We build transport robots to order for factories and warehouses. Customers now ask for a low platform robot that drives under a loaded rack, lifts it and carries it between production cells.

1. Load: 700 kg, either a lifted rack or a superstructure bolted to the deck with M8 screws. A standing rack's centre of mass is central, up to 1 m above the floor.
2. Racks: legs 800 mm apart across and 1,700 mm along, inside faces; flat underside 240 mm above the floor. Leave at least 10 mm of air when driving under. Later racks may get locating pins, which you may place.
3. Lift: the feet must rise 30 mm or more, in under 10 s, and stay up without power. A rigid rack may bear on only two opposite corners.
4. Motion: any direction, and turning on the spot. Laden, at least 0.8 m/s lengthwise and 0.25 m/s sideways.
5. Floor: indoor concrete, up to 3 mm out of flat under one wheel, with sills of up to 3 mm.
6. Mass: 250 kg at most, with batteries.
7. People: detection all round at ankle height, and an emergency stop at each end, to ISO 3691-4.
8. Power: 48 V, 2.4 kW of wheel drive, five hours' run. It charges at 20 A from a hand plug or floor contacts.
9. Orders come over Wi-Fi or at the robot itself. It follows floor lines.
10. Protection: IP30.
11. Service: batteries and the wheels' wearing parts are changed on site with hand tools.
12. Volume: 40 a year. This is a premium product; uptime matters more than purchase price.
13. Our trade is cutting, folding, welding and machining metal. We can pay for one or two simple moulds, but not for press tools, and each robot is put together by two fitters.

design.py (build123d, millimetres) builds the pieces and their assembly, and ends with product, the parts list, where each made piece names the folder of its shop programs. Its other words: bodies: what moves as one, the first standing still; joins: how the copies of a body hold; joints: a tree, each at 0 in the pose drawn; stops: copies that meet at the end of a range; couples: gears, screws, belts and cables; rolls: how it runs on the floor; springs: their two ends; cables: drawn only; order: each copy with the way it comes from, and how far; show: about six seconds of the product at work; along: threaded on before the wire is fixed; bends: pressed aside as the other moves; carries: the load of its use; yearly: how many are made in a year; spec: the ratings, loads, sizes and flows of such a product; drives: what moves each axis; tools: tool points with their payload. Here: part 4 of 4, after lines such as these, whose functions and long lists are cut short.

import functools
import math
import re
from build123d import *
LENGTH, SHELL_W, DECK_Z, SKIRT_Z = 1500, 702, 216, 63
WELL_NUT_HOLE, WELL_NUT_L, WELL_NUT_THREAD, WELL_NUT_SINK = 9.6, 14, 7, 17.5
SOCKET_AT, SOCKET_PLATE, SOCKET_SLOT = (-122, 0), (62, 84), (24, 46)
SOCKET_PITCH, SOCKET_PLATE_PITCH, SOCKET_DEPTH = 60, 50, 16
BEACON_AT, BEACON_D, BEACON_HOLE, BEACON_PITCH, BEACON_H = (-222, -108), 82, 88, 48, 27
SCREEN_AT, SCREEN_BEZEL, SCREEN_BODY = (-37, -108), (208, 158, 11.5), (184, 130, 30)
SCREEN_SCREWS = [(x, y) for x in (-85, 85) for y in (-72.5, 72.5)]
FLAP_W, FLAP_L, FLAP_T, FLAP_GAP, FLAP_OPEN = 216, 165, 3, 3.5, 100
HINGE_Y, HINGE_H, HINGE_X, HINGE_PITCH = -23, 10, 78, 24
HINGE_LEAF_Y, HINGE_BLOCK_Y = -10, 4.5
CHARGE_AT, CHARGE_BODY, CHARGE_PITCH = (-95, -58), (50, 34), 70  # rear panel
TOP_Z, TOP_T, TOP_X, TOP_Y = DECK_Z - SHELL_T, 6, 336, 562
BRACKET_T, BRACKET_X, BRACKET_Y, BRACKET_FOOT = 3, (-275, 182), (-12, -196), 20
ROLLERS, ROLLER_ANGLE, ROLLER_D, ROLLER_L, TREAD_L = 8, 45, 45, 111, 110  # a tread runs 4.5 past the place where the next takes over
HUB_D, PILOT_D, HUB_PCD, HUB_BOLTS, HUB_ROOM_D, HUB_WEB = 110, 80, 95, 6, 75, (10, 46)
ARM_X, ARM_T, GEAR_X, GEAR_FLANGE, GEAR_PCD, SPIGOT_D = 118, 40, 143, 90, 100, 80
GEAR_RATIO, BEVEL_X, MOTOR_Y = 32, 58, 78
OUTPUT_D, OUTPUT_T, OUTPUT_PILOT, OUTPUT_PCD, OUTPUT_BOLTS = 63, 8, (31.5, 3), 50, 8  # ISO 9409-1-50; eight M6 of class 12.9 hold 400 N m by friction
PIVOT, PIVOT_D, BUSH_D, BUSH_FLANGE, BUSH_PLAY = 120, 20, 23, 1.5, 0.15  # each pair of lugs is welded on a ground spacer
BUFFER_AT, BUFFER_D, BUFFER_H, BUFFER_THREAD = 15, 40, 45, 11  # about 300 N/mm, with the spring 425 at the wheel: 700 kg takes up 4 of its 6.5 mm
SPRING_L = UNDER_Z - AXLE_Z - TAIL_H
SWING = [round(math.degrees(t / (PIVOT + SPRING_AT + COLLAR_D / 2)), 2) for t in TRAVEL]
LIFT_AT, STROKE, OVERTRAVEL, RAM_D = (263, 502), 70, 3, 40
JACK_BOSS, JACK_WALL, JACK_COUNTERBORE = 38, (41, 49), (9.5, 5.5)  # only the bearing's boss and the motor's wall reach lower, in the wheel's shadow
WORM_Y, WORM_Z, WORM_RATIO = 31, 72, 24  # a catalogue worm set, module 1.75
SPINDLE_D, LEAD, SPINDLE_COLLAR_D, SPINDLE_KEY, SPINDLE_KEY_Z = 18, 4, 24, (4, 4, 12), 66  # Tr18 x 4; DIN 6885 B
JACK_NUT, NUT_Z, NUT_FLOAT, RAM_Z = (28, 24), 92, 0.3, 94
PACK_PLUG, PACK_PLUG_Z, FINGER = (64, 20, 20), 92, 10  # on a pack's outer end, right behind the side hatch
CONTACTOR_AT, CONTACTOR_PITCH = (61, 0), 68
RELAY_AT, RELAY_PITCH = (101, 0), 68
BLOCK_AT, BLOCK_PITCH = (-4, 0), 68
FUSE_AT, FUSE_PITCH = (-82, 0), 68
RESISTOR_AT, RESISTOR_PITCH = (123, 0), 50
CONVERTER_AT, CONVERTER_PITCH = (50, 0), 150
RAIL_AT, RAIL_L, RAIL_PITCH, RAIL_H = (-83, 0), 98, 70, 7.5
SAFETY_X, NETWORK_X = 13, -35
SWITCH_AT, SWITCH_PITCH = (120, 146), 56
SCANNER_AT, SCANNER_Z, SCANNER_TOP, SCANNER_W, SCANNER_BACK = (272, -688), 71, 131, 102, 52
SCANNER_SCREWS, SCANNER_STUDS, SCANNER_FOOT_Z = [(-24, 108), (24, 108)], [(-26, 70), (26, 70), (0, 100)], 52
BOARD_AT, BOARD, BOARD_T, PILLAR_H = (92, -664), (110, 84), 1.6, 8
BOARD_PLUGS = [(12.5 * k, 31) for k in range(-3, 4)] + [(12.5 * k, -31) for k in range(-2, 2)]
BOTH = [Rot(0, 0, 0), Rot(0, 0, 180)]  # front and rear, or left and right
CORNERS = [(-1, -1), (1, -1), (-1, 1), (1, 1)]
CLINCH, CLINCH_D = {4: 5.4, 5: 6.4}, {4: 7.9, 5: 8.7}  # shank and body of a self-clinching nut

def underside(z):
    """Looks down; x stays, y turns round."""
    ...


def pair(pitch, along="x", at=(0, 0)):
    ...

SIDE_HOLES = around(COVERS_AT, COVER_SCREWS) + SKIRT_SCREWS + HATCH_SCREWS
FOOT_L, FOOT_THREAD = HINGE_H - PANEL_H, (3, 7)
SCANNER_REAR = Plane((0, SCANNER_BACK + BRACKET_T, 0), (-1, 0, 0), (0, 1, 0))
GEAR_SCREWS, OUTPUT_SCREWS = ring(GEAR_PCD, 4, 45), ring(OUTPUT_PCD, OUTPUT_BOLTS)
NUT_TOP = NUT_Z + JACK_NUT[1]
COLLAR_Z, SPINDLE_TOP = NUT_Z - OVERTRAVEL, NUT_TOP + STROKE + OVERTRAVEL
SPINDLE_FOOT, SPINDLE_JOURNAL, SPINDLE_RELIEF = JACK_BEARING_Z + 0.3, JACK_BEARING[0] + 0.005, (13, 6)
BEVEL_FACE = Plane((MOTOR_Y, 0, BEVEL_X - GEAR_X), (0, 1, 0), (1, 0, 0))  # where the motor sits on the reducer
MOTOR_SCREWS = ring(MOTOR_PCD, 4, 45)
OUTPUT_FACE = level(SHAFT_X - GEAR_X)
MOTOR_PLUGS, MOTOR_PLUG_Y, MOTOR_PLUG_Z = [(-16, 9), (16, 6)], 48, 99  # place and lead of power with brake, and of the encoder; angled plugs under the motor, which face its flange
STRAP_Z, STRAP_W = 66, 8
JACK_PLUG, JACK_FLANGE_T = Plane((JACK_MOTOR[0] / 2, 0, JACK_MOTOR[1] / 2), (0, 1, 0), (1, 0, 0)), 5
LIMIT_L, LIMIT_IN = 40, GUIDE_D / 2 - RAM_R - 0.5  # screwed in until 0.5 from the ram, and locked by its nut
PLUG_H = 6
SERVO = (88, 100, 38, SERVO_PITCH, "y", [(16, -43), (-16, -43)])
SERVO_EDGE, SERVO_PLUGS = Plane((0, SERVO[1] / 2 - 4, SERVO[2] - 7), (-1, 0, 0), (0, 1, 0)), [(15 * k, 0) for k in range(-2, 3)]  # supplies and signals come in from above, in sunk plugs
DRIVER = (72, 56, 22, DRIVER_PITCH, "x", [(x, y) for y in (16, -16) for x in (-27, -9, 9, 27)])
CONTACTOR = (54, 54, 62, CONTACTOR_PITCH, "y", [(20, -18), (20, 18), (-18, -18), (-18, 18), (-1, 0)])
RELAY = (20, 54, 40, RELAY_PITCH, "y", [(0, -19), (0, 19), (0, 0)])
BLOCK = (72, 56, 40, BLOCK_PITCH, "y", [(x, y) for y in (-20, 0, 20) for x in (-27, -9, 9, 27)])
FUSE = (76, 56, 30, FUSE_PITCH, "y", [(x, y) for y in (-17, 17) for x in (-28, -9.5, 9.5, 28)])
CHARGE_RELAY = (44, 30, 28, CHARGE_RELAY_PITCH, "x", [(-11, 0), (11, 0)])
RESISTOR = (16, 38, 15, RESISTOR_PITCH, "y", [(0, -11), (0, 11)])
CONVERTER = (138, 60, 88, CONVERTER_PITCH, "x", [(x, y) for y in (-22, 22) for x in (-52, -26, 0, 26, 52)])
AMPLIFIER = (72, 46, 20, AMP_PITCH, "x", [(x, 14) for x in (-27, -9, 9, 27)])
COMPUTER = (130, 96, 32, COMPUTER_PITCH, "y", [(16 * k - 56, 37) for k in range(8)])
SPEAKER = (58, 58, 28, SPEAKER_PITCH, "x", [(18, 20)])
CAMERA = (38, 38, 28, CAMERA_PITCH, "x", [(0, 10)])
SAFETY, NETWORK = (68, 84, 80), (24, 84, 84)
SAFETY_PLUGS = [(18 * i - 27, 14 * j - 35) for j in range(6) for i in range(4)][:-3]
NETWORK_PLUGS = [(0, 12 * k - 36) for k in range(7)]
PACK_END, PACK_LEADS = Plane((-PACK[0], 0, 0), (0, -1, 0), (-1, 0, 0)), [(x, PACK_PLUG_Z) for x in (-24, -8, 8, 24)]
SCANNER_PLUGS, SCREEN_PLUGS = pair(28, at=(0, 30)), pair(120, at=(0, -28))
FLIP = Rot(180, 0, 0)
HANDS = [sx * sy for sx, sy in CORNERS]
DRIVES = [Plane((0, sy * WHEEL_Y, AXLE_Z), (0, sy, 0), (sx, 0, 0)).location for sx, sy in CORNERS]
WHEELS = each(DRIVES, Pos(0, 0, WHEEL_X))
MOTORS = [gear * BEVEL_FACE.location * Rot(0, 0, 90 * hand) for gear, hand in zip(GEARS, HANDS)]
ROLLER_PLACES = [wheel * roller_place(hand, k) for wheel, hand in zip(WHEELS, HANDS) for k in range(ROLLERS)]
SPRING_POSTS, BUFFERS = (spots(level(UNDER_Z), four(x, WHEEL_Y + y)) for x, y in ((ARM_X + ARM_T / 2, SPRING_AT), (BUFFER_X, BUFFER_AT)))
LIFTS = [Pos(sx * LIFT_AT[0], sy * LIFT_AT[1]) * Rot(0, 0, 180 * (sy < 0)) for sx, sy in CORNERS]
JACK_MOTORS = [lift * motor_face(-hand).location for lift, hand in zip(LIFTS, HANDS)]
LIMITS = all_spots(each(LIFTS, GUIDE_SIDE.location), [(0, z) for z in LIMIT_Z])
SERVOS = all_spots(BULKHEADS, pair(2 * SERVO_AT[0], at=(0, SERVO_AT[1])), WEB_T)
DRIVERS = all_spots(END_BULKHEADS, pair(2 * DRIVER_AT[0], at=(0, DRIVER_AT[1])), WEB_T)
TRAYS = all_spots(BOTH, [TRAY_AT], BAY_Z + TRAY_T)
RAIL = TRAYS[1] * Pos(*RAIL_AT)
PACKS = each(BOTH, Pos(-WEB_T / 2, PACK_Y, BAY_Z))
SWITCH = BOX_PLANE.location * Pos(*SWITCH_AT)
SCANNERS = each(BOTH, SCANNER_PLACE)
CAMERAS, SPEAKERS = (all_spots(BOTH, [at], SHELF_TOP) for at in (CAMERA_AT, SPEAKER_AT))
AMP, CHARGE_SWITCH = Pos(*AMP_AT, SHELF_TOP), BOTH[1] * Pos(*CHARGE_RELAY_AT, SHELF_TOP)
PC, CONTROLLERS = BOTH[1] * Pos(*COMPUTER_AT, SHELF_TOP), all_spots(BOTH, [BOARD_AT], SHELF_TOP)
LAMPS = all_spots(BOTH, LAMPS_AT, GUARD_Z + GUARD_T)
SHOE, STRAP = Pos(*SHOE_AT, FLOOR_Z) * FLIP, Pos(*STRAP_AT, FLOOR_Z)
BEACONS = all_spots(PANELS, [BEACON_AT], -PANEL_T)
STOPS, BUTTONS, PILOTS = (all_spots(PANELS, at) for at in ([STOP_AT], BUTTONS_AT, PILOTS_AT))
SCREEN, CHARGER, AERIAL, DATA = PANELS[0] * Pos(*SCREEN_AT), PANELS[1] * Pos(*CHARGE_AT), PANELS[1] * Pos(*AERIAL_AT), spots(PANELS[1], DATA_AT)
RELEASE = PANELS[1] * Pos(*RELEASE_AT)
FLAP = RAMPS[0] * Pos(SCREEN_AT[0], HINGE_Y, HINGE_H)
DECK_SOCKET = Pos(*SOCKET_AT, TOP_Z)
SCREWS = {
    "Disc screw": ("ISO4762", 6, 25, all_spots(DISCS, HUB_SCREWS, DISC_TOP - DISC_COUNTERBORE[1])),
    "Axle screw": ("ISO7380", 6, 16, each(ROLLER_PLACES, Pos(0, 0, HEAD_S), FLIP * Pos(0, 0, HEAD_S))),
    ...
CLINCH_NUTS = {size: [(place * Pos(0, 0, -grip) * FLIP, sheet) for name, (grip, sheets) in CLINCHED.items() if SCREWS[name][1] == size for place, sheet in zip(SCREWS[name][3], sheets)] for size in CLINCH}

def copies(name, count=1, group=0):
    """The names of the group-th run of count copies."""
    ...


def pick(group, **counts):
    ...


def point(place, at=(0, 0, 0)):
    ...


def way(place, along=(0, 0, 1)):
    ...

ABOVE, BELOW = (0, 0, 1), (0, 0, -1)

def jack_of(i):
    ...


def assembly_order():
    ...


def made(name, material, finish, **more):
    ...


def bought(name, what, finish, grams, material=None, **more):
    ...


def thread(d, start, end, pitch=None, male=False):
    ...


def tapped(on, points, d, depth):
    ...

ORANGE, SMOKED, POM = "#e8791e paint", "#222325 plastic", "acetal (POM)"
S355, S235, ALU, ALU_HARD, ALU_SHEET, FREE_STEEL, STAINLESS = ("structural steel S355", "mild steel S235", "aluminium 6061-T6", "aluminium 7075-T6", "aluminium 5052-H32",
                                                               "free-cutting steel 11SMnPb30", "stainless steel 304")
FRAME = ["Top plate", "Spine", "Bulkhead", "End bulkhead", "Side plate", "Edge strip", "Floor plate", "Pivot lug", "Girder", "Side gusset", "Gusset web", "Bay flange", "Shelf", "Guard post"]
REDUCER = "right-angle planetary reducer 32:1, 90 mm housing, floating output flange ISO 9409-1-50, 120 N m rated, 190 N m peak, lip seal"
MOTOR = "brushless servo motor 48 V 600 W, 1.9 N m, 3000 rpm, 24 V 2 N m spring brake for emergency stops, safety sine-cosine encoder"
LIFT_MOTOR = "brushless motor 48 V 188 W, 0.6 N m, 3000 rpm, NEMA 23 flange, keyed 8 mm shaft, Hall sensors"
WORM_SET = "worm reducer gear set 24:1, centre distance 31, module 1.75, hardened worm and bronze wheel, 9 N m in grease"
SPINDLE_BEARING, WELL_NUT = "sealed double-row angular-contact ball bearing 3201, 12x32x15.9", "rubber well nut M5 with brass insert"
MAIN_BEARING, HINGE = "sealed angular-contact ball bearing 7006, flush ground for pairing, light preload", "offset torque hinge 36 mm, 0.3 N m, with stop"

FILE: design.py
BRONZE, C45, CASE_STEEL = "phosphor bronze", "steel C45", "case-hardening steel 16MnCr5"
STOP, ISOLATOR = "emergency stop button 22 mm, two NC contacts, latching", "battery isolator switch 48 V 150 A with detent"
PIECES = [
    *[made(name, S355, ORANGE) for name in FRAME],
    made("Shell", "ABS", ORANGE),
    made("Load pad", S355, "#55585c paint"), made("Deck hatch", ALU_SHEET, ORANGE),
    made("Socket plate", ALU_SHEET, "aluminium"), made("Switch hatch", ALU_SHEET, ORANGE), made("Side hatch", ALU_SHEET, ORANGE), made("Wheel cover", "PC", SMOKED),
    made("Guard plate", S355, ORANGE), made("Guard rim", S355, ORANGE), made("Belly plate", ALU_SHEET, "aluminium"),
    made("Beacon bracket", S235, "zinc steel"), made("Panel bracket", S235, "zinc steel"), made("Scanner bracket", S235, "zinc steel"), made("Switch box", S235, ORANGE),
    made("Front panel", STAINLESS, "stainless steel"), made("Rear panel", STAINLESS, "stainless steel"), made("Flap", "PC", "#3c3d40 plastic"), made("Flap foot", ALU, "aluminium"),
    made("Power tray", ALU_SHEET, "aluminium"), made("Control tray", ALU_SHEET, "aluminium"), made("Tie rod", FREE_STEEL, "zinc steel"), made("Battery bar", S235, "zinc steel"),
    bought("Controller board", "controller board 24 V 2 A, CANopen, in a closed flat case IP30 with 11 sunk sockets", "#3a3d42 plastic", 90), made("Swing arm", ALU_HARD, "aluminium"), made("Pivot pin", "alloy steel 42CrMo4", "blackened steel"), made("Keeper", S235, "zinc steel"),
    made("Spring post", FREE_STEEL, "zinc steel"), made("Spring", "spring steel", "blackened steel"), made("Bearing housing", ALU_HARD, "aluminium"), made("Outer spacer", FREE_STEEL, "steel"),
    made("Inner spacer", FREE_STEEL, "steel"), made("Bearing cap", S235, "zinc steel"), made("Locating ring", FREE_STEEL, "steel"), made("Wheel shaft", "alloy steel 42CrMo4", "steel"),
    made("Wheel hub", ALU_HARD, "aluminium"), made("Right disc", ALU_HARD, "aluminium"), made("Left disc", ALU_HARD, "aluminium"), made("End washer", FREE_STEEL, "zinc steel"),
    made("Roller tread", "TPU", "#b8bf24 rubber"),
    made("Roller core", FREE_STEEL, "steel"), made("Roller axle", CASE_STEEL, "steel"), made("Thrust ring", BRONZE, "bronze"),
    made("Cable trough", ALU_SHEET, "aluminium"), made("Pack roof", ALU_SHEET, "aluminium"),
    made("Right jack housing", ALU, "aluminium"), made("Left jack housing", ALU, "aluminium"), made("Worm shaft", C45, "steel"), made("Spindle cap", FREE_STEEL, "steel"),
    made("Jack spindle", C45, "steel", threads=[thread(SPINDLE_D, (0, 0, SPINDLE_TOP), (0, 0, COLLAR_Z + SPINDLE_RELIEF[1]), LEAD, True)]),
    made("Jack nut", BRONZE, "bronze", threads=[thread(SPINDLE_D, (0, 0, NUT_TOP), (0, 0, NUT_Z), LEAD)]),
    made("Lift guide", ALU, "aluminium"), made("Guide bush", POM, "white plastic"), made("Lift ram", ALU_HARD, "aluminium"), made("Ram pad", "rubber NBR", "#c4c6c8 rubber"), made("Ram bezel", ALU_SHEET, ORANGE),
    *[{name: {"bought": f"{standard} M{size}x{length}", "finish": "blackened steel" if name in ("Pad screw", "Flange screw", "Reducer screw") else "stainless steel"}} for name, (standard, size, length, _) in SCREWS.items()],
    {"Levelling nut": {"bought": "ISO4032 M5"}, "Worm pin": {"bought": "ISO2338 3x10"}, "Stop nut": {"bought": "ISO7040 M10"}, "Stop washer": {"bought": "ISO7089 M10"},
     "Flap washer": {"bought": "ISO7089 M3", "finish": "stainless steel"}, "Dowel": {"bought": "ISO2338 6x16"}},
    {f"Clinch nut M{size}": {"bought": f"CLINCH M{size}", "finish": "stainless steel"} for size in CLINCH},
    *[bought(f"{name} well nut", f"{WELL_NUT}, {kind}", "black rubber", 3, threads=[thread(5, (0, 0, WELL_NUT_THREAD - WELL_NUT_L), (0, 0, -WELL_NUT_L))])
      for name, kind in (("Side", "for 4 to 6 mm sheet"), ("Nose", "for 2 to 4 mm sheet"), ("Deck", "countersunk"))],
    bought("Key", "parallel key DIN 6885 B 8x7x32", "steel", 14, C45), bought("Spindle key", "parallel key DIN 6885 B 4x4x12", "steel", 1.5, C45),
    bought("Needle bearing", "sealed drawn-cup needle bearing HK1416-2RS", "steel", 13),  # 8.5 kN at rest, 3.7 times its greatest share of a laden wheel
    bought("Bearing outer ring", MAIN_BEARING, "steel", 75), bought("Bearing inner ring", MAIN_BEARING, "steel", 40),
    bought("Pivot bush", "flanged PTFE-lined bronze bush 20x23x16.5", "bronze", 17, "phosphor bronze"),
    bought("Buffer", "polyurethane buffer 40x45 with M8 steel insert, 80 Shore A", "black rubber", 85, "TPU", threads=[thread(8, (0, 0, 0), (0, 0, -BUFFER_THREAD))]),
    bought("Reducer housing", REDUCER, "#34373b paint", 3000, threads=tapped(Plane.XY, GEAR_SCREWS, 6, 12) + tapped(BEVEL_FACE, MOTOR_SCREWS, 5, 14)),
    bought("Reducer output", REDUCER, "steel", 1100, threads=tapped(OUTPUT_FACE, OUTPUT_SCREWS, 6, 10)), bought("Reducer input", REDUCER, "steel", 280),
    bought("Motor stator", MOTOR, "black paint", 2300), bought("Motor rotor", MOTOR, "steel", 700),
    bought("Lead strap", "cable saddle for two leads, with strap", "black plastic", 9, "PA6"),
    bought("Jack stator", LIFT_MOTOR, "black paint", 950), bought("Jack rotor", LIFT_MOTOR, "steel", 300), bought("Worm", WORM_SET, "steel", 50), bought("Worm wheel", WORM_SET, "bronze", 150, BRONZE),
    bought("Spindle outer ring", SPINDLE_BEARING, "steel", 38), bought("Spindle inner ring", SPINDLE_BEARING, "steel", 17),  # 5.6 kN at rest, against 3.8 from the peak thrust
    {f"{end} {ring} ring": {"bought": f"BEARING {size}"} for end, size in (("Near", 6802), ("Far", 628)) for ring in ("outer", "inner")},
    bought("Circlip", "circlip for bores DIN 472 32x1.2", "blackened steel", 2.2, "spring steel", flexible=True), bought("Spindle washer", "wide washer ISO 7093 M6", "zinc steel", 2.8, S235),
    bought("Wiper", "rod wiper 40x50x4", "black rubber", 3, "rubber NBR"),
    bought("Limit switch", "inductive proximity switch M8x1 24 V, flush, factor 1, range 2 mm on all metals", "chrome", 15, threads=[thread(8, (0, 0, 0), (0, 0, -LIMIT_IN), 1, True)]),
    bought("Battery", "lithium-ion battery pack 48 V 32 Ah with protection, thermistor and management", "#2b3f66 paint", 11500),
    bought("Servo drive", "servo drive 48 V 15 A, 45 A peak, 24 V logic supply, CANopen, safe torque off, encoder output, 24 V brake output", "#3a3d42 paint", 450),
    bought("Lift driver", "brushless motor driver 48 V 8 A, 24 V logic supply, CANopen, safe torque off, two limit inputs", "#3a3d42 paint", 120),
    bought("Contactor", "DC contactor 200 A with mirror contact, coil 24 V", "black plastic", 430), bought("Distribution block", "distribution block 160 A with fused branches", "grey plastic", 220),
    bought("Fuse block", "two-pole fuse block 58 V: 63 A for each pack, 80 A for the common core, 25 A for the charging shoe", "black plastic", 220),
    bought("Precharge relay", "DC relay 60 V 6 A with force-guided contacts, coil 24 V", "black plastic", 60), bought("Precharge resistor", "precharge resistor 47 ohm 50 W", "brass", 35),
    bought("Charging relay", "DC relay 60 V 40 A, normally open, coil 48 V", "black plastic", 70),
    bought("Converter", "DC converter 48 V to 24 V 600 W with fused outputs", "aluminium", 1000),
    bought("Rail", "DIN rail EN 60715 35x7.5", "zinc steel", 32, "galvanised steel DX51D"),
    bought("Safety controller", "safety controller 24 V 9 W for DIN rail, with four-axis motion monitor and Ethernet", "#e6c619 plastic", 520, "PC"),
    bought("Ethernet switch", "six-port Ethernet switch 24 V 3 W for DIN rail", "#3a3d42 plastic", 180, "PC"),
    bought("Computer", "passively cooled navigation computer 24 V 25 W with Wi-Fi", "#3a3d42 paint", 750), bought("Amplifier", "audio amplifier 24 V 2 x 10 W", "#3a3d42 paint", 90),
    bought("Loudspeaker", "boxed loudspeaker 8 ohm 10 W", "black plastic", 130), bought("Line camera", "line-following camera 24 V 3 W with ring light", "black paint", 90),
    bought("Indicator", "LED direction indicator 24 V 2 W", "#1c2228 plastic", 35),
    bought("Scanner", "safety laser scanner 270 degrees 24 V 4 W", "#16181c plastic", 800, threads=tapped(SCANNER_REAR.offset(-BRACKET_T), SCANNER_SCREWS, 5, 10)),
    bought("Charging shoe", "two-pole charging contact block 60 V 25 A with blocking diode", "black plastic", 160), bought("Grommet", "oblong rubber grommet 76x28", "black rubber", 4, "rubber EPDM"),
    bought("Round grommet", "rubber grommet 16x10", "black rubber", 1, "rubber EPDM"), bought("Earthing strap", "antistatic strap of conductive rubber", "#55585c rubber", 2, "rubber NBR"),
    bought("Pillar", "hexagon pillar M3x8, male and female", "brass", 2, "brass C360", threads=[thread(3, (0, 0, 0), (0, 0, -5), male=True), thread(3, (0, 0, PILLAR_H), (0, 0, PILLAR_H - 6))]),
    bought("Main switch", ISOLATOR, "black plastic", 230, threads=tapped(Plane.XY, pair(SWITCH_PITCH), 4, 8)), bought("Switch handle", ISOLATOR, "#d21414 plastic", 25),
    bought("Accessory socket", "18-pin socket 24 V 10 A", "#1c2228 plastic", 45, threads=tapped(Plane.XY, pair(SOCKET_PITCH, "y"), 3, 6)),
    bought("Touch panel", "7-inch touch panel 24 V 10 W", "black plastic", 650, threads=tapped(underside(0), SCREEN_SCREWS, 4, 8)),
    bought("Hinge base", HINGE, "stainless steel", 14, threads=tapped(underside(-FOOT_L), pair(HINGE_PITCH, at=(0, -HINGE_BLOCK_Y)), 3, 8)),
    bought("Hinge leaf", HINGE, "stainless steel", 5, threads=tapped(Plane.XY, pair(HINGE_PITCH, at=(0, HINGE_LEAF_Y)), 3, 2.5)),
    bought("Stop body", STOP, "#c9c9cf plastic", 40, threads=[thread(22, (0, 0, 0), (0, 0, -42), 1, True)]), bought("Stop knob", STOP, "#e01010 plastic", 12),
    bought("Stop collar", "yellow backing disc for a 22 mm stop button", "#d4cc1c plastic", 2),
    bought("Button", "push button 19 mm 24 V", "stainless steel", 22, threads=[thread(19, (0, 0, 0), (0, 0, -26), 1, True)]),
    bought("Pilot lamp", "LED pilot lamp M6x0.5 24 V", "#e8e2cc plastic", 2, threads=[thread(6, (0, 0, 0), (0, 0, -14), 0.5, True)]),
    bought("Lamp nut", "panel nut M6x0.5", "brass", 0.5, threads=[thread(6, (0, 0, 0), (0, 0, 2), 0.5)]),
    bought("Data socket", "panel socket 22 mm with cap, RJ45 or USB", "#b4b4b8 plastic", 25, threads=[thread(22, (0, 0, 0), (0, 0, -18), 1, True)]),
    bought("Aerial", "stub aerial 2.4 GHz", "black plastic", 20, threads=[thread(19, (0, 0, 0), (0, 0, -14), 1, True)]),
    bought("Charging socket", "charging socket 60 V 25 A with lid, a pilot pin that breaks first, and a two-channel plug switch", "black plastic", 110, threads=tapped(underside(0), pair(CHARGE_PITCH), 4, 8)),
    bought("Large panel nut", "panel nut M22x1", "brass", 4, threads=[thread(22, (0, 0, 0), (0, 0, 4), 1)]), bought("Small panel nut", "panel nut M19x1", "brass", 3, threads=[thread(19, (0, 0, 0), (0, 0, 3), 1)]),
    bought("Beacon base", "light and sound signaller 24 V 3 W", "#232326 plastic", 90, threads=[thread(72, (0, 0, BEACON_H), (0, 0, BEACON_H - 8), 1.5)]),
    bought("Beacon lens", "yellow screw-on lens of the signaller", "#f2c83c plastic", 35, threads=[thread(72, (0, 0, 0), (0, 0, -7), 1.5, True)]),
]

bodies, joints, joins, stops, couples, drives, springs = {"frame": []}, [], [], [], [], [], []


def joint(name, kind, on, members, place, axis=None, **more):
    bodies[name] = members
    joints.append({"name": name, "type": kind, "on": on, "moves": name, "at": point(place), "axis": list(axis or way(place)), **more})


LIFT_RANGE = [-OVERTRAVEL, STROKE + OVERTRAVEL]
WHERE = ["front left", "front right", "rear left", "rear right"]  # as seen by someone who faces the touch panel

for i, (where, (sx, sy)) in enumerate(zip(WHERE, CORNERS)):
    n, arm, wheel, lift = i + 1, f"{where} arm", f"{where} wheel", f"{where} lift"
    discs = copies("Right disc", 2, i // 3) if HANDS[i] > 0 else copies("Left disc", 2, i - 1)
    joint(arm, "hinge", "frame", pick(i, Swing_arm=1, Pivot_bush=2, Bearing_housing=1, Bearing_outer_ring=2, Outer_spacer=1, Bearing_cap=1, Cap_screw=4, Reducer_screw=4, Reducer_housing=1,
                                      Motor_stator=1, Motor_screw=4, Lead_strap=1), DRIVES[i] * Pos(-PIVOT, 0, ARM_X + ARM_T / 2), (sy, 0, 0), range=SWING)
    joint(wheel, "hinge", arm, discs + pick(i, Wheel_shaft=1, Bearing_inner_ring=2, Inner_spacer=1, Locating_ring=1, Key=2, Reducer_output=1, Wheel_hub=1, Dowel=2, Disc_screw=2 * HUB_BOLTS, End_washer=1,
                                            Hub_screw=1, Flange_screw=OUTPUT_BOLTS, Roller_axle=ROLLERS, Axle_screw=2 * ROLLERS), WHEELS[i], (1, 0, 0))
    joint(f"{where} rotor", "hinge", arm, pick(i, Motor_rotor=1, Reducer_input=1), MOTORS[i])
    for j in range(ROLLERS * i, ROLLERS * n):
        joint(f"roller {j + 1}", "hinge", wheel, pick(j, Roller_core=1, Roller_tread=1, Needle_bearing=2, Thrust_ring=2), ROLLER_PLACES[j])
        joins += [[f"Roller tread-{j + 1}", f"Roller core-{j + 1}", "overmould"], *[[c, f"Roller core-{j + 1}", "press"] for c in pick(j, Needle_bearing=2, Thrust_ring=2)]]
    joint(lift, "slide", "frame", pick(i, Lift_ram=1, Ram_pad=1, Jack_nut=1, Nut_set_screw=2), LIFTS[i] * Pos(0, 0, TOP_Z), range=LIFT_RANGE)
    joint(f"{where} spindle", "hinge", "frame", pick(i, Jack_spindle=1, Spindle_inner_ring=1, Spindle_key=1, Worm_wheel=1, Spindle_washer=1, Spindle_foot_screw=1, Spindle_cap=1, Spindle_cap_screw=1),
          LIFTS[i] * Pos(0, 0, WORM_Z))
    joint(f"{where} worm", "hinge", "frame", pick(i, Worm_shaft=1, Worm=1, Worm_pin=1, Near_inner_ring=1, Far_inner_ring=1, Jack_rotor=1), JACK_MOTORS[i] * Pos(0, 0, -JACK_WALL[1]))
    couples += [{"follows": f"{where} rotor", "drive": wheel, "ratio": sx * GEAR_RATIO, "between": [f"Reducer input-{n}", f"Reducer output-{n}"], "unit": True},
                {"follows": f"{where} spindle", "drive": lift, "ratio": -360 / LEAD, "between": [f"Jack spindle-{n}", f"Jack nut-{n}"]},
                {"follows": f"{where} worm", "drive": f"{where} spindle", "ratio": -HANDS[i] * WORM_RATIO, "between": [f"Worm-{n}", f"Worm wheel-{n}"], "unit": True}]
    drives += [{"joint": wheel, "by": [f"Motor stator-{n}", f"Motor rotor-{n}"], "rated": 55, "peak": 150, "speed": 546, "brake": True},
               {"joint": lift, "by": [f"Jack stator-{n}", f"Jack rotor-{n}"], "rated": 4000, "peak": 5000, "speed": 8.3}]  # two rams on a diagonal lift the whole load
    stops += [{"joint": arm, "at": SWING[1], "between": [f"Swing arm-{n}", f"Spring post-{n}"]}, {"joint": arm, "at": SWING[0], "between": [f"Swing arm-{n}", f"Stop washer-{n}"]},
              *[{"joint": lift, "at": at, "between": [f"Jack nut-{n}", f"{name}-{n}"]} for at, name in zip(LIFT_RANGE, ("Jack spindle", "Spindle cap"))]]
    springs.append({"copy": f"Spring-{n}", "from": ["frame", point(SPRING_POSTS[i])], "to": [arm, point(SPRING_POSTS[i], (0, 0, -SPRING_L))]})
    joins += [[c, f"Swing arm-{n}", "press"] for c in copies("Pivot bush", 2, i)] + [[c, f"Wheel shaft-{n}", "press"] for c in copies("Bearing inner ring", 2, i)]
    joins += [[c, f"Wheel hub-{n}", "press"] for c in pick(i, Dowel=2, Wheel_shaft=1)]
    joins += [[f"Guide bush-{n}", f"Lift guide-{n}", "press"], [f"Ram pad-{n}", f"Lift ram-{n}", "glue"]]
    joins += [[f"Spindle inner ring-{n}", f"Jack spindle-{n}", "press"], [f"Circlip-{n}", jack_of(i), "snap"], [f"Lead strap-{n}", f"Motor stator-{n}", "tie"]]
    joins += [[c, f"Worm shaft-{n}", "press"] for c in pick(i, Near_inner_ring=1, Far_inner_ring=1, Worm_pin=1)]
    bulkhead, gusset, web = f"Bulkhead-{i // 2 + 1}", f"Side gusset-{n}", f"Gusset web-{n}"
    joins += [[c, other, "weld"] for c in pick(i, Pivot_lug=1, Girder=1) for other in ("Top plate-1", bulkhead)] + [[f"Girder-{n}", f"End bulkhead-{i // 2 + 1}", "weld"]]
    joins += [[gusset, other, "weld"] for other in (bulkhead, f"Side plate-{i % 2 + 1}")] + [[web, other, "weld"] for other in (bulkhead, gusset, "Floor plate-1")]
for e in (1, 2):  # MAG fillet welds
    joins += [[f"{web}-{e}", other, "weld"] for web in ("Bulkhead", "End bulkhead") for other in ("Top plate-1", "Spine-1", "Side plate-1", "Side plate-2")]
    joins += [[f"Bay flange-{e}", f"End bulkhead-{e}", "weld"], [f"Bulkhead-{e}", "Floor plate-1", "weld"], [f"Shelf-{e}", "Side plate-1", "weld"], [f"Shelf-{e}", "Side plate-2", "weld"], [f"Guard rim-{e}", f"Guard plate-{e}", "weld"]]
    joins += [[f"Edge strip-{e}", "Top plate-1", "weld"], [f"Edge strip-{e}", f"Side plate-{e}", "weld"], *[[c, f"Shelf-{e}", "weld"] for c in copies("Guard post", 4, e - 1)]]
    joint(f"stop button {e}", "slide", "frame", [f"Stop knob-{e}"], STOPS[e - 1], way(STOPS[e - 1], BELOW), range=[0, 4], holds_by=[f"Stop knob-{e}", f"Stop body-{e}"])
joins += [["Spine-1", "Top plate-1", "weld"], ["Spine-1", "Floor plate-1", "weld"], ["Safety controller-1", "Rail-1", "snap"], ["Ethernet switch-1", "Rail-1", "snap"]]
joins += [[f"Clinch nut M{size}-{k + 1}", sheet, "press"] for size, nuts in CLINCH_NUTS.items() for k, (_, sheet) in enumerate(nuts)]
joins += [[f"Grommet-{k + 1}", wall, "snap"] for k, wall in enumerate(w for w in ("Bulkhead-1", "Bulkhead-2", "End bulkhead-1", "End bulkhead-2", "Spine-1", "Spine-1") for _ in (0, 1))]
joins += [[f"Round grommet-{k + 1}", f"Shelf-{k // 2 + 1}", "snap"] for k in range(4)]
joins += [[c, f"Side plate-{e + 1}", "snap"] for e in (0, 1) for c in copies("Side well nut", len(SIDE_HOLES), e)]
joins += [[c, f"Shelf-{e + 1}", "snap"] for e in (0, 1) for c in copies("Nose well nut", 2, e)] + [[c, "Top plate-1", "snap"] for c in copies("Deck well nut", 4)]
joint("flap", "hinge", "frame", pick(0, Flap=1, Hinge_leaf=2, Flap_screw=4, Flap_washer=4, Flap_foot=2, Foot_screw=2), FLAP, (-1, 0, 0), range=[0, FLAP_OPEN], holds_by=["Hinge leaf-1", "Hinge base-1"])
joint("main switch", "hinge", "frame", ["Switch handle-1"], SWITCH, range=[0, 90], holds_by=["Switch handle-1", "Main switch-1"])
stops += [{"joint": "flap", "at": 0, "between": ["Flap foot-1", "Front panel-1"]}, {"joint": "flap", "at": FLAP_OPEN, "between": ["Hinge leaf-1", "Hinge base-1"]}]
lifts = lambda height: {f"{where} lift": height for where in WHERE}

# ================================================================ harness
def lead(place, at=(0, 0, 0), along=ABOVE):
    return Vector(point(place, at)), Vector(way(place, along))


def leads(place, points, z, along=ABOVE):
    return [lead(place, (*p, z), along) for p in points]


def plugs(place, unit):
    return leads(place, unit[5], unit[2] + PLUG_H)


def bend_points(corners, radius):
    """Points and directions along a line with rounded corners."""
    ways = [(b - a).normalized() for a, b in zip(corners, corners[1:])]
    bends = [(c, u, v) for c, u, v in zip(corners[1:], ways, ways[1:]) if u.get_angle(v) > 0.5]
    line = [corners[0], *[c for c, _, _ in bends], corners[-1]]
    need = [0, *[radius * math.tan(math.radians(u.get_angle(v) / 2)) for _, u, v in bends], 0]
    out = [(corners[0], ways[0])]
    for k, (c, u, v) in enumerate(bends, 1):
        t = need[k] * min(1, *[(line[j] - c).length / (need[j] + need[k]) for j in (k - 1, k + 1)])
        middle = c + (v - u).normalized() * t * math.tan(math.radians(u.get_angle(v) / 4))
        out += [(c - u * t, u), *[(middle, (u + v).normalized())] * (u.get_angle(v) > 50), (c + v * t, v)]
    out.append((corners[-1], ways[-1]))
    return [p for p, q in zip(out, [*out[1:], None]) if not q or (q[0] - p[0]).length > 1.5]


def cable(d, finish, start, end, route, turn=BOTH[0]):
    """A route begins and ends with the straight run out of a plug. Each word between moves to a coordinate; a bare letter takes that of the far end."""
    out, *words, back = route.split()
    corners, last = [start[0], start[0] + start[1] * int(out)], end[0] + end[1] * int(back)
    for word in words:
        moves = dict(re.findall(r"([xyz])(-?\d*)", word))
        corners.append(Vector(*[here if axis not in moves else int(moves[axis]) if moves[axis] else there for axis, here, there in zip("xyz", corners[-1], last)]))
    return {"d": d, "finish": finish, "through": [["frame", point(turn, tuple(at)), way(turn, tuple(along))] for at, along in bend_points([*corners, last, end[0]], BEND * d)]}


def motor_lead(i, k):
    """From the servo drive, beside the arm's pivot, in a flat bow under the reducer to the saddle on the motor, and into its plug."""
    (x, d), (start, along), arm = MOTOR_PLUGS[k], servo[(0, 1, 3, 2)[i]][k], f"{WHERE[i]} arm"
    saddle, plug = (Vector(point(MOTORS[i], (x, MOTOR_PLUG_Y, z))) for z in (STRAP_Z - 2, MOTOR_PLUG_Z))
    apex = (start + saddle) / 2 + Vector(-CORNERS[i][0] * BOW[0], 0, -BOW[1])
    return {"d": d, "finish": (POWER, NET)[k], "through": [[body, point(Pos(at)), list(along)] for body, at in (("frame", start), (arm, apex), (arm, saddle), (arm, plug))]}


BEND, BOW = 3.6, (20, 5)  # bend radius over diameter in fixed leads; how far a motor's leads bow inward and down
PLUS, MINUS, POWER, SIGNAL, SAFE, BUS, NET = "red rubber", "black rubber", "#e06a10 rubber", "grey rubber", "yellow rubber", "#6a3d9a rubber", "green rubber"
servo, driver = [plugs(place, SERVO) + leads(place * SERVO_EDGE.location, SERVO_PLUGS, PLUG_H) for place in SERVOS], [plugs(place, DRIVER) for place in DRIVERS]
fuse, block, contactor, relay, resistor = (plugs(TRAYS[0] * Pos(*at), unit) for at, unit in (
    (FUSE_AT, FUSE), (BLOCK_AT, BLOCK), (CONTACTOR_AT, CONTACTOR), (RELAY_AT, RELAY), (RESISTOR_AT, RESISTOR)))
converter, computer, amplifier = plugs(TRAYS[1] * Pos(*CONVERTER_AT), CONVERTER), plugs(PC, COMPUTER), plugs(AMP, AMPLIFIER)
safety, network = (leads(RAIL * Pos(x, 0, RAIL_H), at, size[2] + PLUG_H) for x, at, size in ((SAFETY_X, SAFETY_PLUGS, SAFETY), (NETWORK_X, NETWORK_PLUGS, NETWORK)))
pack = [leads(place * PACK_END.location, PACK_LEADS, PACK_PLUG[2]) for place in PACKS]
board = [leads(place, BOARD_PLUGS, PILLAR_H + BOARD_T) for place in CONTROLLERS]
scanner = [leads(place, SCANNER_PLUGS, SCANNER_TOP + PLUG_H) for place in SCANNERS]
camera, speaker = [plugs(place, CAMERA)[0] for place in CAMERAS], [plugs(place, SPEAKER)[0] for place in SPEAKERS]
isolator, charge_relay, charger = leads(SWITCH, pair(24), -50, BELOW), plugs(CHARGE_SWITCH, CHARGE_RELAY), leads(CHARGER, pair(24, at=(0, -10)), -28, BELOW)
accessory = [lead(DECK_SOCKET, (sx * (SOCKET_SLOT[0] - 0.6) / 2, sy * 7, 4 - SOCKET_DEPTH), (sx, 0, 0)) for sx, sy in CORNERS]
screen = leads(SCREEN * FLIP, SCREEN_PLUGS, SCREEN_BODY[2] + PLUG_H)
stop, button, pilot, (aerial,), beacon = ([lead(place, (0, 0, z), BELOW) for place in places] for places, z in (
    (STOPS, -42), (BUTTONS + [RELEASE], -26), (PILOTS, -14), ([AERIAL], -14), (BEACONS, 4)))
data = [lead(place, (-11, 0, -12), (-1, 0, 0)) for place in DATA]  # angled plugs
jack, limit = [lead(place * JACK_PLUG.location, (0, 0, PLUG_H)) for place in JACK_MOTORS], [lead(place, (0, 0, LIMIT_L - LIMIT_IN)) for place in LIMITS]
lamp, shoe = [lead(place, (-15, 0, 11), (-1, 0, 0)) for place in LAMPS[:2]], lead(SHOE, along=BELOW)
END_CABLES = [  # the same at both ends
    (5, POWER, driver[0][7], jack[0], "28 27"),
    (5, POWER, driver[1][7], jack[1], "49 27"),
    (3, SIGNAL, driver[0][4], limit[0], "66 x-224y 14"),
    (3, SIGNAL, driver[0][0], limit[1], "46 x-244y 14"),
    (3, SIGNAL, driver[1][4], limit[2], "20 x204y 14"),
    (3, SIGNAL, driver[1][0], limit[3], "16 x244y 14"),
    (6, MINUS, driver[0][3], driver[1][1], "24 x-112z198 x-84z170 x70 x124z186 24"),
    (4, BUS, board[0][3], driver[1][6], "31 x140y-584 y-560 14"),
    (4, BUS, driver[1][2], driver[0][2], "18 x154z176 x110z170 x-118 x-138z190 18"),
    (4, BUS, driver[0][6], servo[0][6], "17 x-126z170 x-108y-482 x y-458z194 y-438z 22"),
    (4, BUS, servo[0][3], servo[1][6], "34 x-24y-240 x10 34"),
    (4, BUS, servo[1][3], pack[1][0], "24 y-182 x252 xy-110 26"),
    (4, SIGNAL, board[0][5], beacon[0], "31 x-160 x-186y 11"),
    (3, SIGNAL, board[0][7], lamp[0], "25 y-634 x-204 x-270y-568 xy-602 yz72 32"),
    (3, SIGNAL, board[0][6], lamp[1], "13 x170y-592 y-574z74 x216 xy-586 z52 62"),
    (2, SIGNAL, board[0][8], pilot[0], "37 x134y 22"),
    (2, SIGNAL, board[0][9], pilot[1], "19 x102y 10"),
    (3, SIGNAL, board[0][10], button[1], "39 y-670 z 12"),
]
TRUNK_CABLES = [
    # 48 V, from the packs and the chargers to the drives
    (7, PLUS, pack[0][2], fuse[4], "28 y-32 y-52z 28"),
    (7, MINUS, pack[0][3], fuse[5], "28 y-18z94 x-290y-54 y-74z y 36"),
    (7, PLUS, pack[1][2], fuse[6], "28 z186 x248 x232y-12 x96 x-14y-122 x-130 x-150y-102 xz116 18"),
    (7, MINUS, pack[1][3], fuse[7], "28 z194 x256 x240z178 x98 x-12y x-134 36"),
    (8, MINUS, shoe, fuse[2], "16 y-108z66 z90 x-122z x-170y 44"),
    (8, MINUS, charger[0], charge_relay[0], "17 x144z102 x176z x 31"),
    (8, MINUS, charge_relay[1], block[11], "43 x128y598 y494 y462z178 x84 x12y390 y244 x-34y198 y x-80z 44"),
    (9, PLUS, fuse[3], isolator[1], "16 yz118 24"),
    (9, MINUS, fuse[0], block[0], "30 y-122z142 x 16"),
    (9, PLUS, isolator[0], block[4], "30 x-198z170 y-136z198 x-240y-178 z128 x-202y 16"),
    (8, MINUS, block[1], servo[0][4], "40 x-96z192 xy-200 18"),
    (8, MINUS, block[2], servo[1][4], "18 y-180z126 z170 x-52 x-30z192 x4y-146 xy-200 18"),
    (8, MINUS, block[9], servo[2][4], "32 y-100z140 z164 x-134z x-48y-14 y 38"),
    (8, MINUS, block[10], servo[3][4], "30 y-96z142 z xy-10 38"),
    (6, MINUS, block[5], driver[0][1], "14 y-116z126 y-168z178 x-82 y-438 y-456z196 x-150y 40"),
    (6, MINUS, block[8], driver[2][1], "40 y-94z154 x-156z176 x-84y-22 y174 y192z194 x88y364 y468 x154y 50"),
    (9, PLUS, block[3], contactor[0], "16 x-148z128 y-122z166 x 20"),
    (6, MINUS, block[6], converter[7], "28 x-110y-172 x-32z194 x8y-132 y10 y28z 40"),
    (9, PLUS, contactor[1], block[7], "16 y-98z150 x-90z174 x-148 yz132 20"),
    (3, PLUS, contactor[2], relay[0], "28 50"),
    (3, PLUS, relay[1], resistor[0], "14 y 17"),
    (3, PLUS, resistor[1], contactor[3], "23 x-62z x-74 x-86y-140 14"),
    # 24 V
    (4, MINUS, converter[0], safety[11], "18 x164z168 x178y 20"),
    (4, MINUS, converter[5], network[6], "22 x176y92 x232 x244y 18"),
    (5, MINUS, converter[8], board[0][0], "64 x32y78 y-130 y-144z186 x84y-196 y-602 z 29"),
    (5, MINUS, converter[2], board[1][0], "50 x78y182 y452 x-26y556 y606 z 29"),
    (6, MINUS, converter[4], accessory[3], "42 x-28y88 y66z 24"),
    (4, MINUS, converter[9], servo[0][2], "64 x26y98 y-152 x4z xy-182 26"),
    (4, MINUS, converter[6], servo[1][2], "38 x66y60 y8 y-10z192 y 18"),
    (4, MINUS, converter[1], servo[2][2], "18 x106y180 x94 x72z 24"),
    (4, MINUS, converter[3], servo[3][2], "10 x22z196 x-10 x-32y184 x-46z 30"),
    (4, MINUS, board[0][1], screen[1], "21 x46y 19"),
    (4, MINUS, board[0][2], amplifier[3], "17 x50y-602 x34z x-56 17"),
    (4, MINUS, board[1][1], computer[7], "17 x-40y608 x-12z x26 17"),
    # safety circuit
    (6, SAFE, safety[19], servo[0][5], "40 x16y-54 y-84z206 y-110z x-38y-164 x 28"),
    (6, SAFE, safety[18], servo[1][5], "42 xy-46 y-72z204 y-96z 28"),
    (6, SAFE, safety[2], servo[2][5], "24 x96 xz 32"),
    (6, SAFE, safety[3], servo[3][5], "26 x158y144 x130y172 x100z x24y248 x-18 40"),
    (4, SAFE, safety[15], driver[0][5], "38 x76y20 y-2z196 x64y-14 y-220 x44z176 x-10y-274 y-404 x-114y x-156z 24"),
    (4, SAFE, safety[14], driver[1][5], "46 x82y8 y-6z196 x70y-18 y-464 x116y 30"),
    (4, SAFE, safety[6], driver[2][5], "48 x108 x88y182 y418 x70z202 x58y430 y454z178 x138y 50"),
    (4, SAFE, safety[7], driver[3][5], "42 x104 x86z196 x36y212 y234 x10 x-10z176 y396 x-122y508 24"),
    (5, SAFE, safety[17], scanner[0][0], "39 y60 x162y-4 x142z x84y-62 y-456 x272y-644 57"),
    (5, SAFE, safety[1], scanner[1][0], "34 x134 x96z208 x74z186 x60y190 y424 x-64y548 x-80z x-158 xy630 33"),
    (4, SAFE, safety[16], stop[0], "18 y98z176 x228z192 x72y-58 y-232 y-252z172 y-444 y-456z184 y z108 x94 10"),
    (4, SAFE, safety[0], stop[1], "20 x224y156 x200z180 x92 x26y222 y384 y398z194 y500 x-48y574 yz167 x-100z114 10"),
    (3, SAFE, safety[20], button[0], "12 x196z196 y64 x74y-58 y-226 y-238z208 y-254z192 y-564 x132 y-638z 10"),
    (3, SAFE, safety[5], button[2], "12 y152z158 z180 x100 x84z196 x4y232 x-12z180 y394 x-126y508 y570z y642 10"),
    (3, SAFE, safety[4], button[4], "17 x220z176 x210y152 x92 x28y216 y384 x50y406 y424z194 y576 y636z134 x26z 11"),
    (3, SAFE, safety[8], charger[1], "40 x226y166 x100 x78y188 y412 x54 y430z194 y574 yz160 z 13"),
    (4, SAFE, safety[12], contactor[4], "40 x214 x22y-58 y-86z204 y-112z178 x-6y x-46z 28"),
    (3, SAFE, safety[13], relay[2], "16 x242y118 z192 x70y-54 y-70z176 x-16y-156 x-30z162 z 14"),
    (4, SAFE, safety[10], accessory[1], "36 x18 x-10z y74 20"),
    # data and sound
    (4, BUS, board[1][4], computer[6], "17 x-72y602 x-38 x-10z x36 17"),
    (4, BUS, pack[0][1], accessory[2], "17 y28z144 x-258z 104"),
    (4, BUS, pack[1][1], accessory[0], "17 z186 x104 x20y-128 x-66 x-80z xy-58 17"),
    (5, NET, network[0], computer[0], "24 x238y148 x206y180 x124 x110z178 x82 y446 y468z200 x136y522 y584z y606 31"),
    (5, NET, network[1], data[0], "38 x244y142 x96 x20y218 y368 y384z194 x36y400 y542 x-8y586 x-24z 15"),
    (5, NET, network[2], scanner[1][1], "30 x236y182 x126 x98z198 x66 y212z168 y232z188 y446 x-30y542 x-46z172 x-160 xy642 21"),
    (4, NET, network[3], safety[9], "30 x248y122 x 8"),
    (5, NET, network[4], screen[0], "54 x78y-60 y-232 y-248z178 y-406 x-70y-554 x-132 yz 20"),
    (5, NET, network[5], scanner[0][1], "35 x242y92 y-20 x90y-172 y-186z188 y-460 xy-630 25"),
    (4, SIGNAL, computer[1], camera[0], "35 y600z170 x68y526 x42z196 y392 x18z172 y212 x30y200 y178z194 y-102 y-120z176 y-190 y-202z188 x74y-246 y-596 yz162 z 17"),
    (4, SIGNAL, computer[5], camera[1], "17 x42 x24y646 21"),
    (4, SIGNAL, computer[4], data[1], "19 x72z 105"),
    (3, SIGNAL, computer[2], amplifier[2], "45 y534 z176 x10y418 y398 y390z184 y244 x-12 x-34y222 y-112 y-124z196 y-420 y-432z184 x-124y-522 y-588z y 23"),
    (4, SIGNAL, amplifier[0], speaker[0], "9 x-146z 19"),
    (4, SIGNAL, amplifier[1], speaker[1], "19 x-128y-602 y-588 y-520z182 x-38y-430 y-416z196 y-46 x-50y-34 y-14z176 y216 y228z188 x12y290 y402 y414z176 x136y538 yz 35"),
    (3, MINUS, computer[3], aerial, "9 x58z x22y 13"),
]
cables = [cable(*row) for row in TRUNK_CABLES] + [cable(*row, turn) for turn in BOTH for row in END_CABLES] + [motor_lead(i, k) for i in range(4) for k in (0, 1)]

product = {
    "name": "Low-profile Mecanum transport robot with lift",
    "yearly": 40,
    "pieces": {name: piece for group in PIECES for name, piece in group.items()},
    "bodies": bodies, "joins": joins, "joints": joints, "stops": stops, "couples": couples, "drives": drives, "springs": springs,
    # a buffer is squeezed along its axis by its arm
    "bends": [[f"Buffer-{n}", f"Swing arm-{n}"] for n in range(1, 5)],
    "rolls": {"along": [0, -1, 0], "wheels": [[f"{where} wheel", *copies("Roller tread", ROLLERS, i)] for i, where in enumerate(WHERE)]},
    "tools": [{"on": f"Lift ram-{i + 1}", "at": point(lift, (0, 0, DECK_Z)), "payload_kg": 175} for i, lift in enumerate(LIFTS)],
    "carries": [{"on": copies("Load pad", 4), "newtons": 6870}],
    # 48 V: two packs of 32 Ah in parallel, each with a 63 A fuse and 16 mm2 cores. Behind the common 80 A fuse, 25 mm2 cores (100 A) run through the isolator to the distribution block.
    #   60 A rated; the drives hold their joint draw to 150 A for 2 s. The charging shoe joins at the fuse block, 2 x 2.5 mm2 and 20 A, behind its diode.
    # Charging socket: 2 x 2.5 mm2 and 20 A, through the charging relay to a 25 A branch of the distribution block, so the isolator cuts it off from the packs. The charger feeds the relay's coil
    #   through the pilot pin, which mates last and breaks first: an empty socket is dead, and no plug is pulled under load. The socket's plug switch goes to the safety controller
    #   on two channels; while a plug is in, it keeps the contactor open and the torque off, and tells the computer.
    # 48 V drives: from the distribution block through the 200 A contactor. The precharge relay, in series with 47 ohm, bridges it for 2 s at a start and is open at all other times.
    #   2 x 2.5 mm2 to each servo drive (15 A, 45 A peak); 2 x 1.5 mm2 to each pair of lift drivers (10 A).
    # 24 V: the 600 W converter, 25 A, fed ahead of the contactor, so that no drive loses its count at a stop. Safety controller with scanners, coils and the lift drivers' logic 2.5 A,
    #   each servo drive's logic and brake 0.7 A by a lead of its own, Ethernet switch 0.2 A, each controller board 2 A, accessory socket 12 A: 21.5 A in all.
    # Wheel motors: a servo drive each, with a power cable that also carries its 24 V brake output, and an encoder cable; both pass 45 from the arm's pivot, in a free bow of 255.
    #   Over the arm's whole swing their ends come 2.4 nearer or further at most, against 4 of slack, and no bend is tighter than 10 diameters.
    # Jack motors: a lift driver each, phases and Hall sensors in one cable; the two limit switches go to the same driver.
    #   All four drivers have one pinout: 0 upper limit, 1 48 V in, 2 CAN, 3 48 V out, 4 lower limit, 5 safety lead, 6 CAN, 7 motor.
    # Safety controller: stops, reset buttons, scanners and the plug switch come in on two channels each. It switches contactor and precharge relay, and reads both back.
    #   Its lead to each servo drive carries two safe-torque-off channels, the brake release, and the encoder's sine and cosine, from which it has each wheel's speed and direction.
    #   Its lead to each lift driver carries 24 V, two safe-torque-off channels, and the lower limit switch's signal.
    #   It picks the scanners' fields by speed and direction. The computer asks over Ethernet for the narrow docking field, and gets it only under 0.3 m/s; sideways speed is always held to that too, or to a lower limit set for a superstructure.
    # A stop: the lifts lose their torque at once. The wheels brake at 1.5 m/s2, watched by the safety controller (category 1). At rest, or if they leave that ramp, it takes their torque off
    #   and drops the contactor, and the spring brakes close; these alone give 0.3 g, which the rams' rubber pads hold.
    # Rescue: while the release button on the rear plate is held, the brakes open with the torque off; with flat packs the charging socket feeds them. Eye bolts go into the pads' M8 holes.
    # CANopen: computer, rear board, lift drivers, servo drives, a pack, the accessory socket, and on in the same way to the front board.
    # Each board switches its end's signaller, two indicators and two pilot lamps, reads the function button, and feeds the computer, or the touch panel and amplifier.
    # Ethernet: computer, safety controller, touch panel, scanners, data socket. The computer has the line cameras, the USB socket, the aerial and the amplifier's input. There is no fan.
    # Every lead ends in a latching plug, and passes bulkheads and spine in a grommet. It crosses a battery bay on the pack's roof, a reducer in the trough and a motor on the bay flange,
    #   and is tied to their slots and at each grommet; only a motor's own leads enter its bay. The ties and the accessory socket's RS485 pair are not drawn
    "cables": cables,
    "order": assembly_order(),
    "show": [{"move": {"roll": 640}, "seconds": 1.8}, {"move": lifts(STROKE), "seconds": 1.2}, {"move": {"roll": 0}, "seconds": 1.8}, {"move": {**lifts(0), "flap": 90}, "seconds": 1.2}, {"move": {"flap": 0}, "seconds": 0.6}],
    # IP30 holds for the deck, the control plates and the cased units; underneath, the body is open round the wheels, motors and scanners
    "spec": {"size": [710, 1500, 220], "grams": 200000, "volts": 48, "watts": 2400, "ip": 30, "run_hours": 5, "mates": [["Load pad-1", "M8"]]},
}
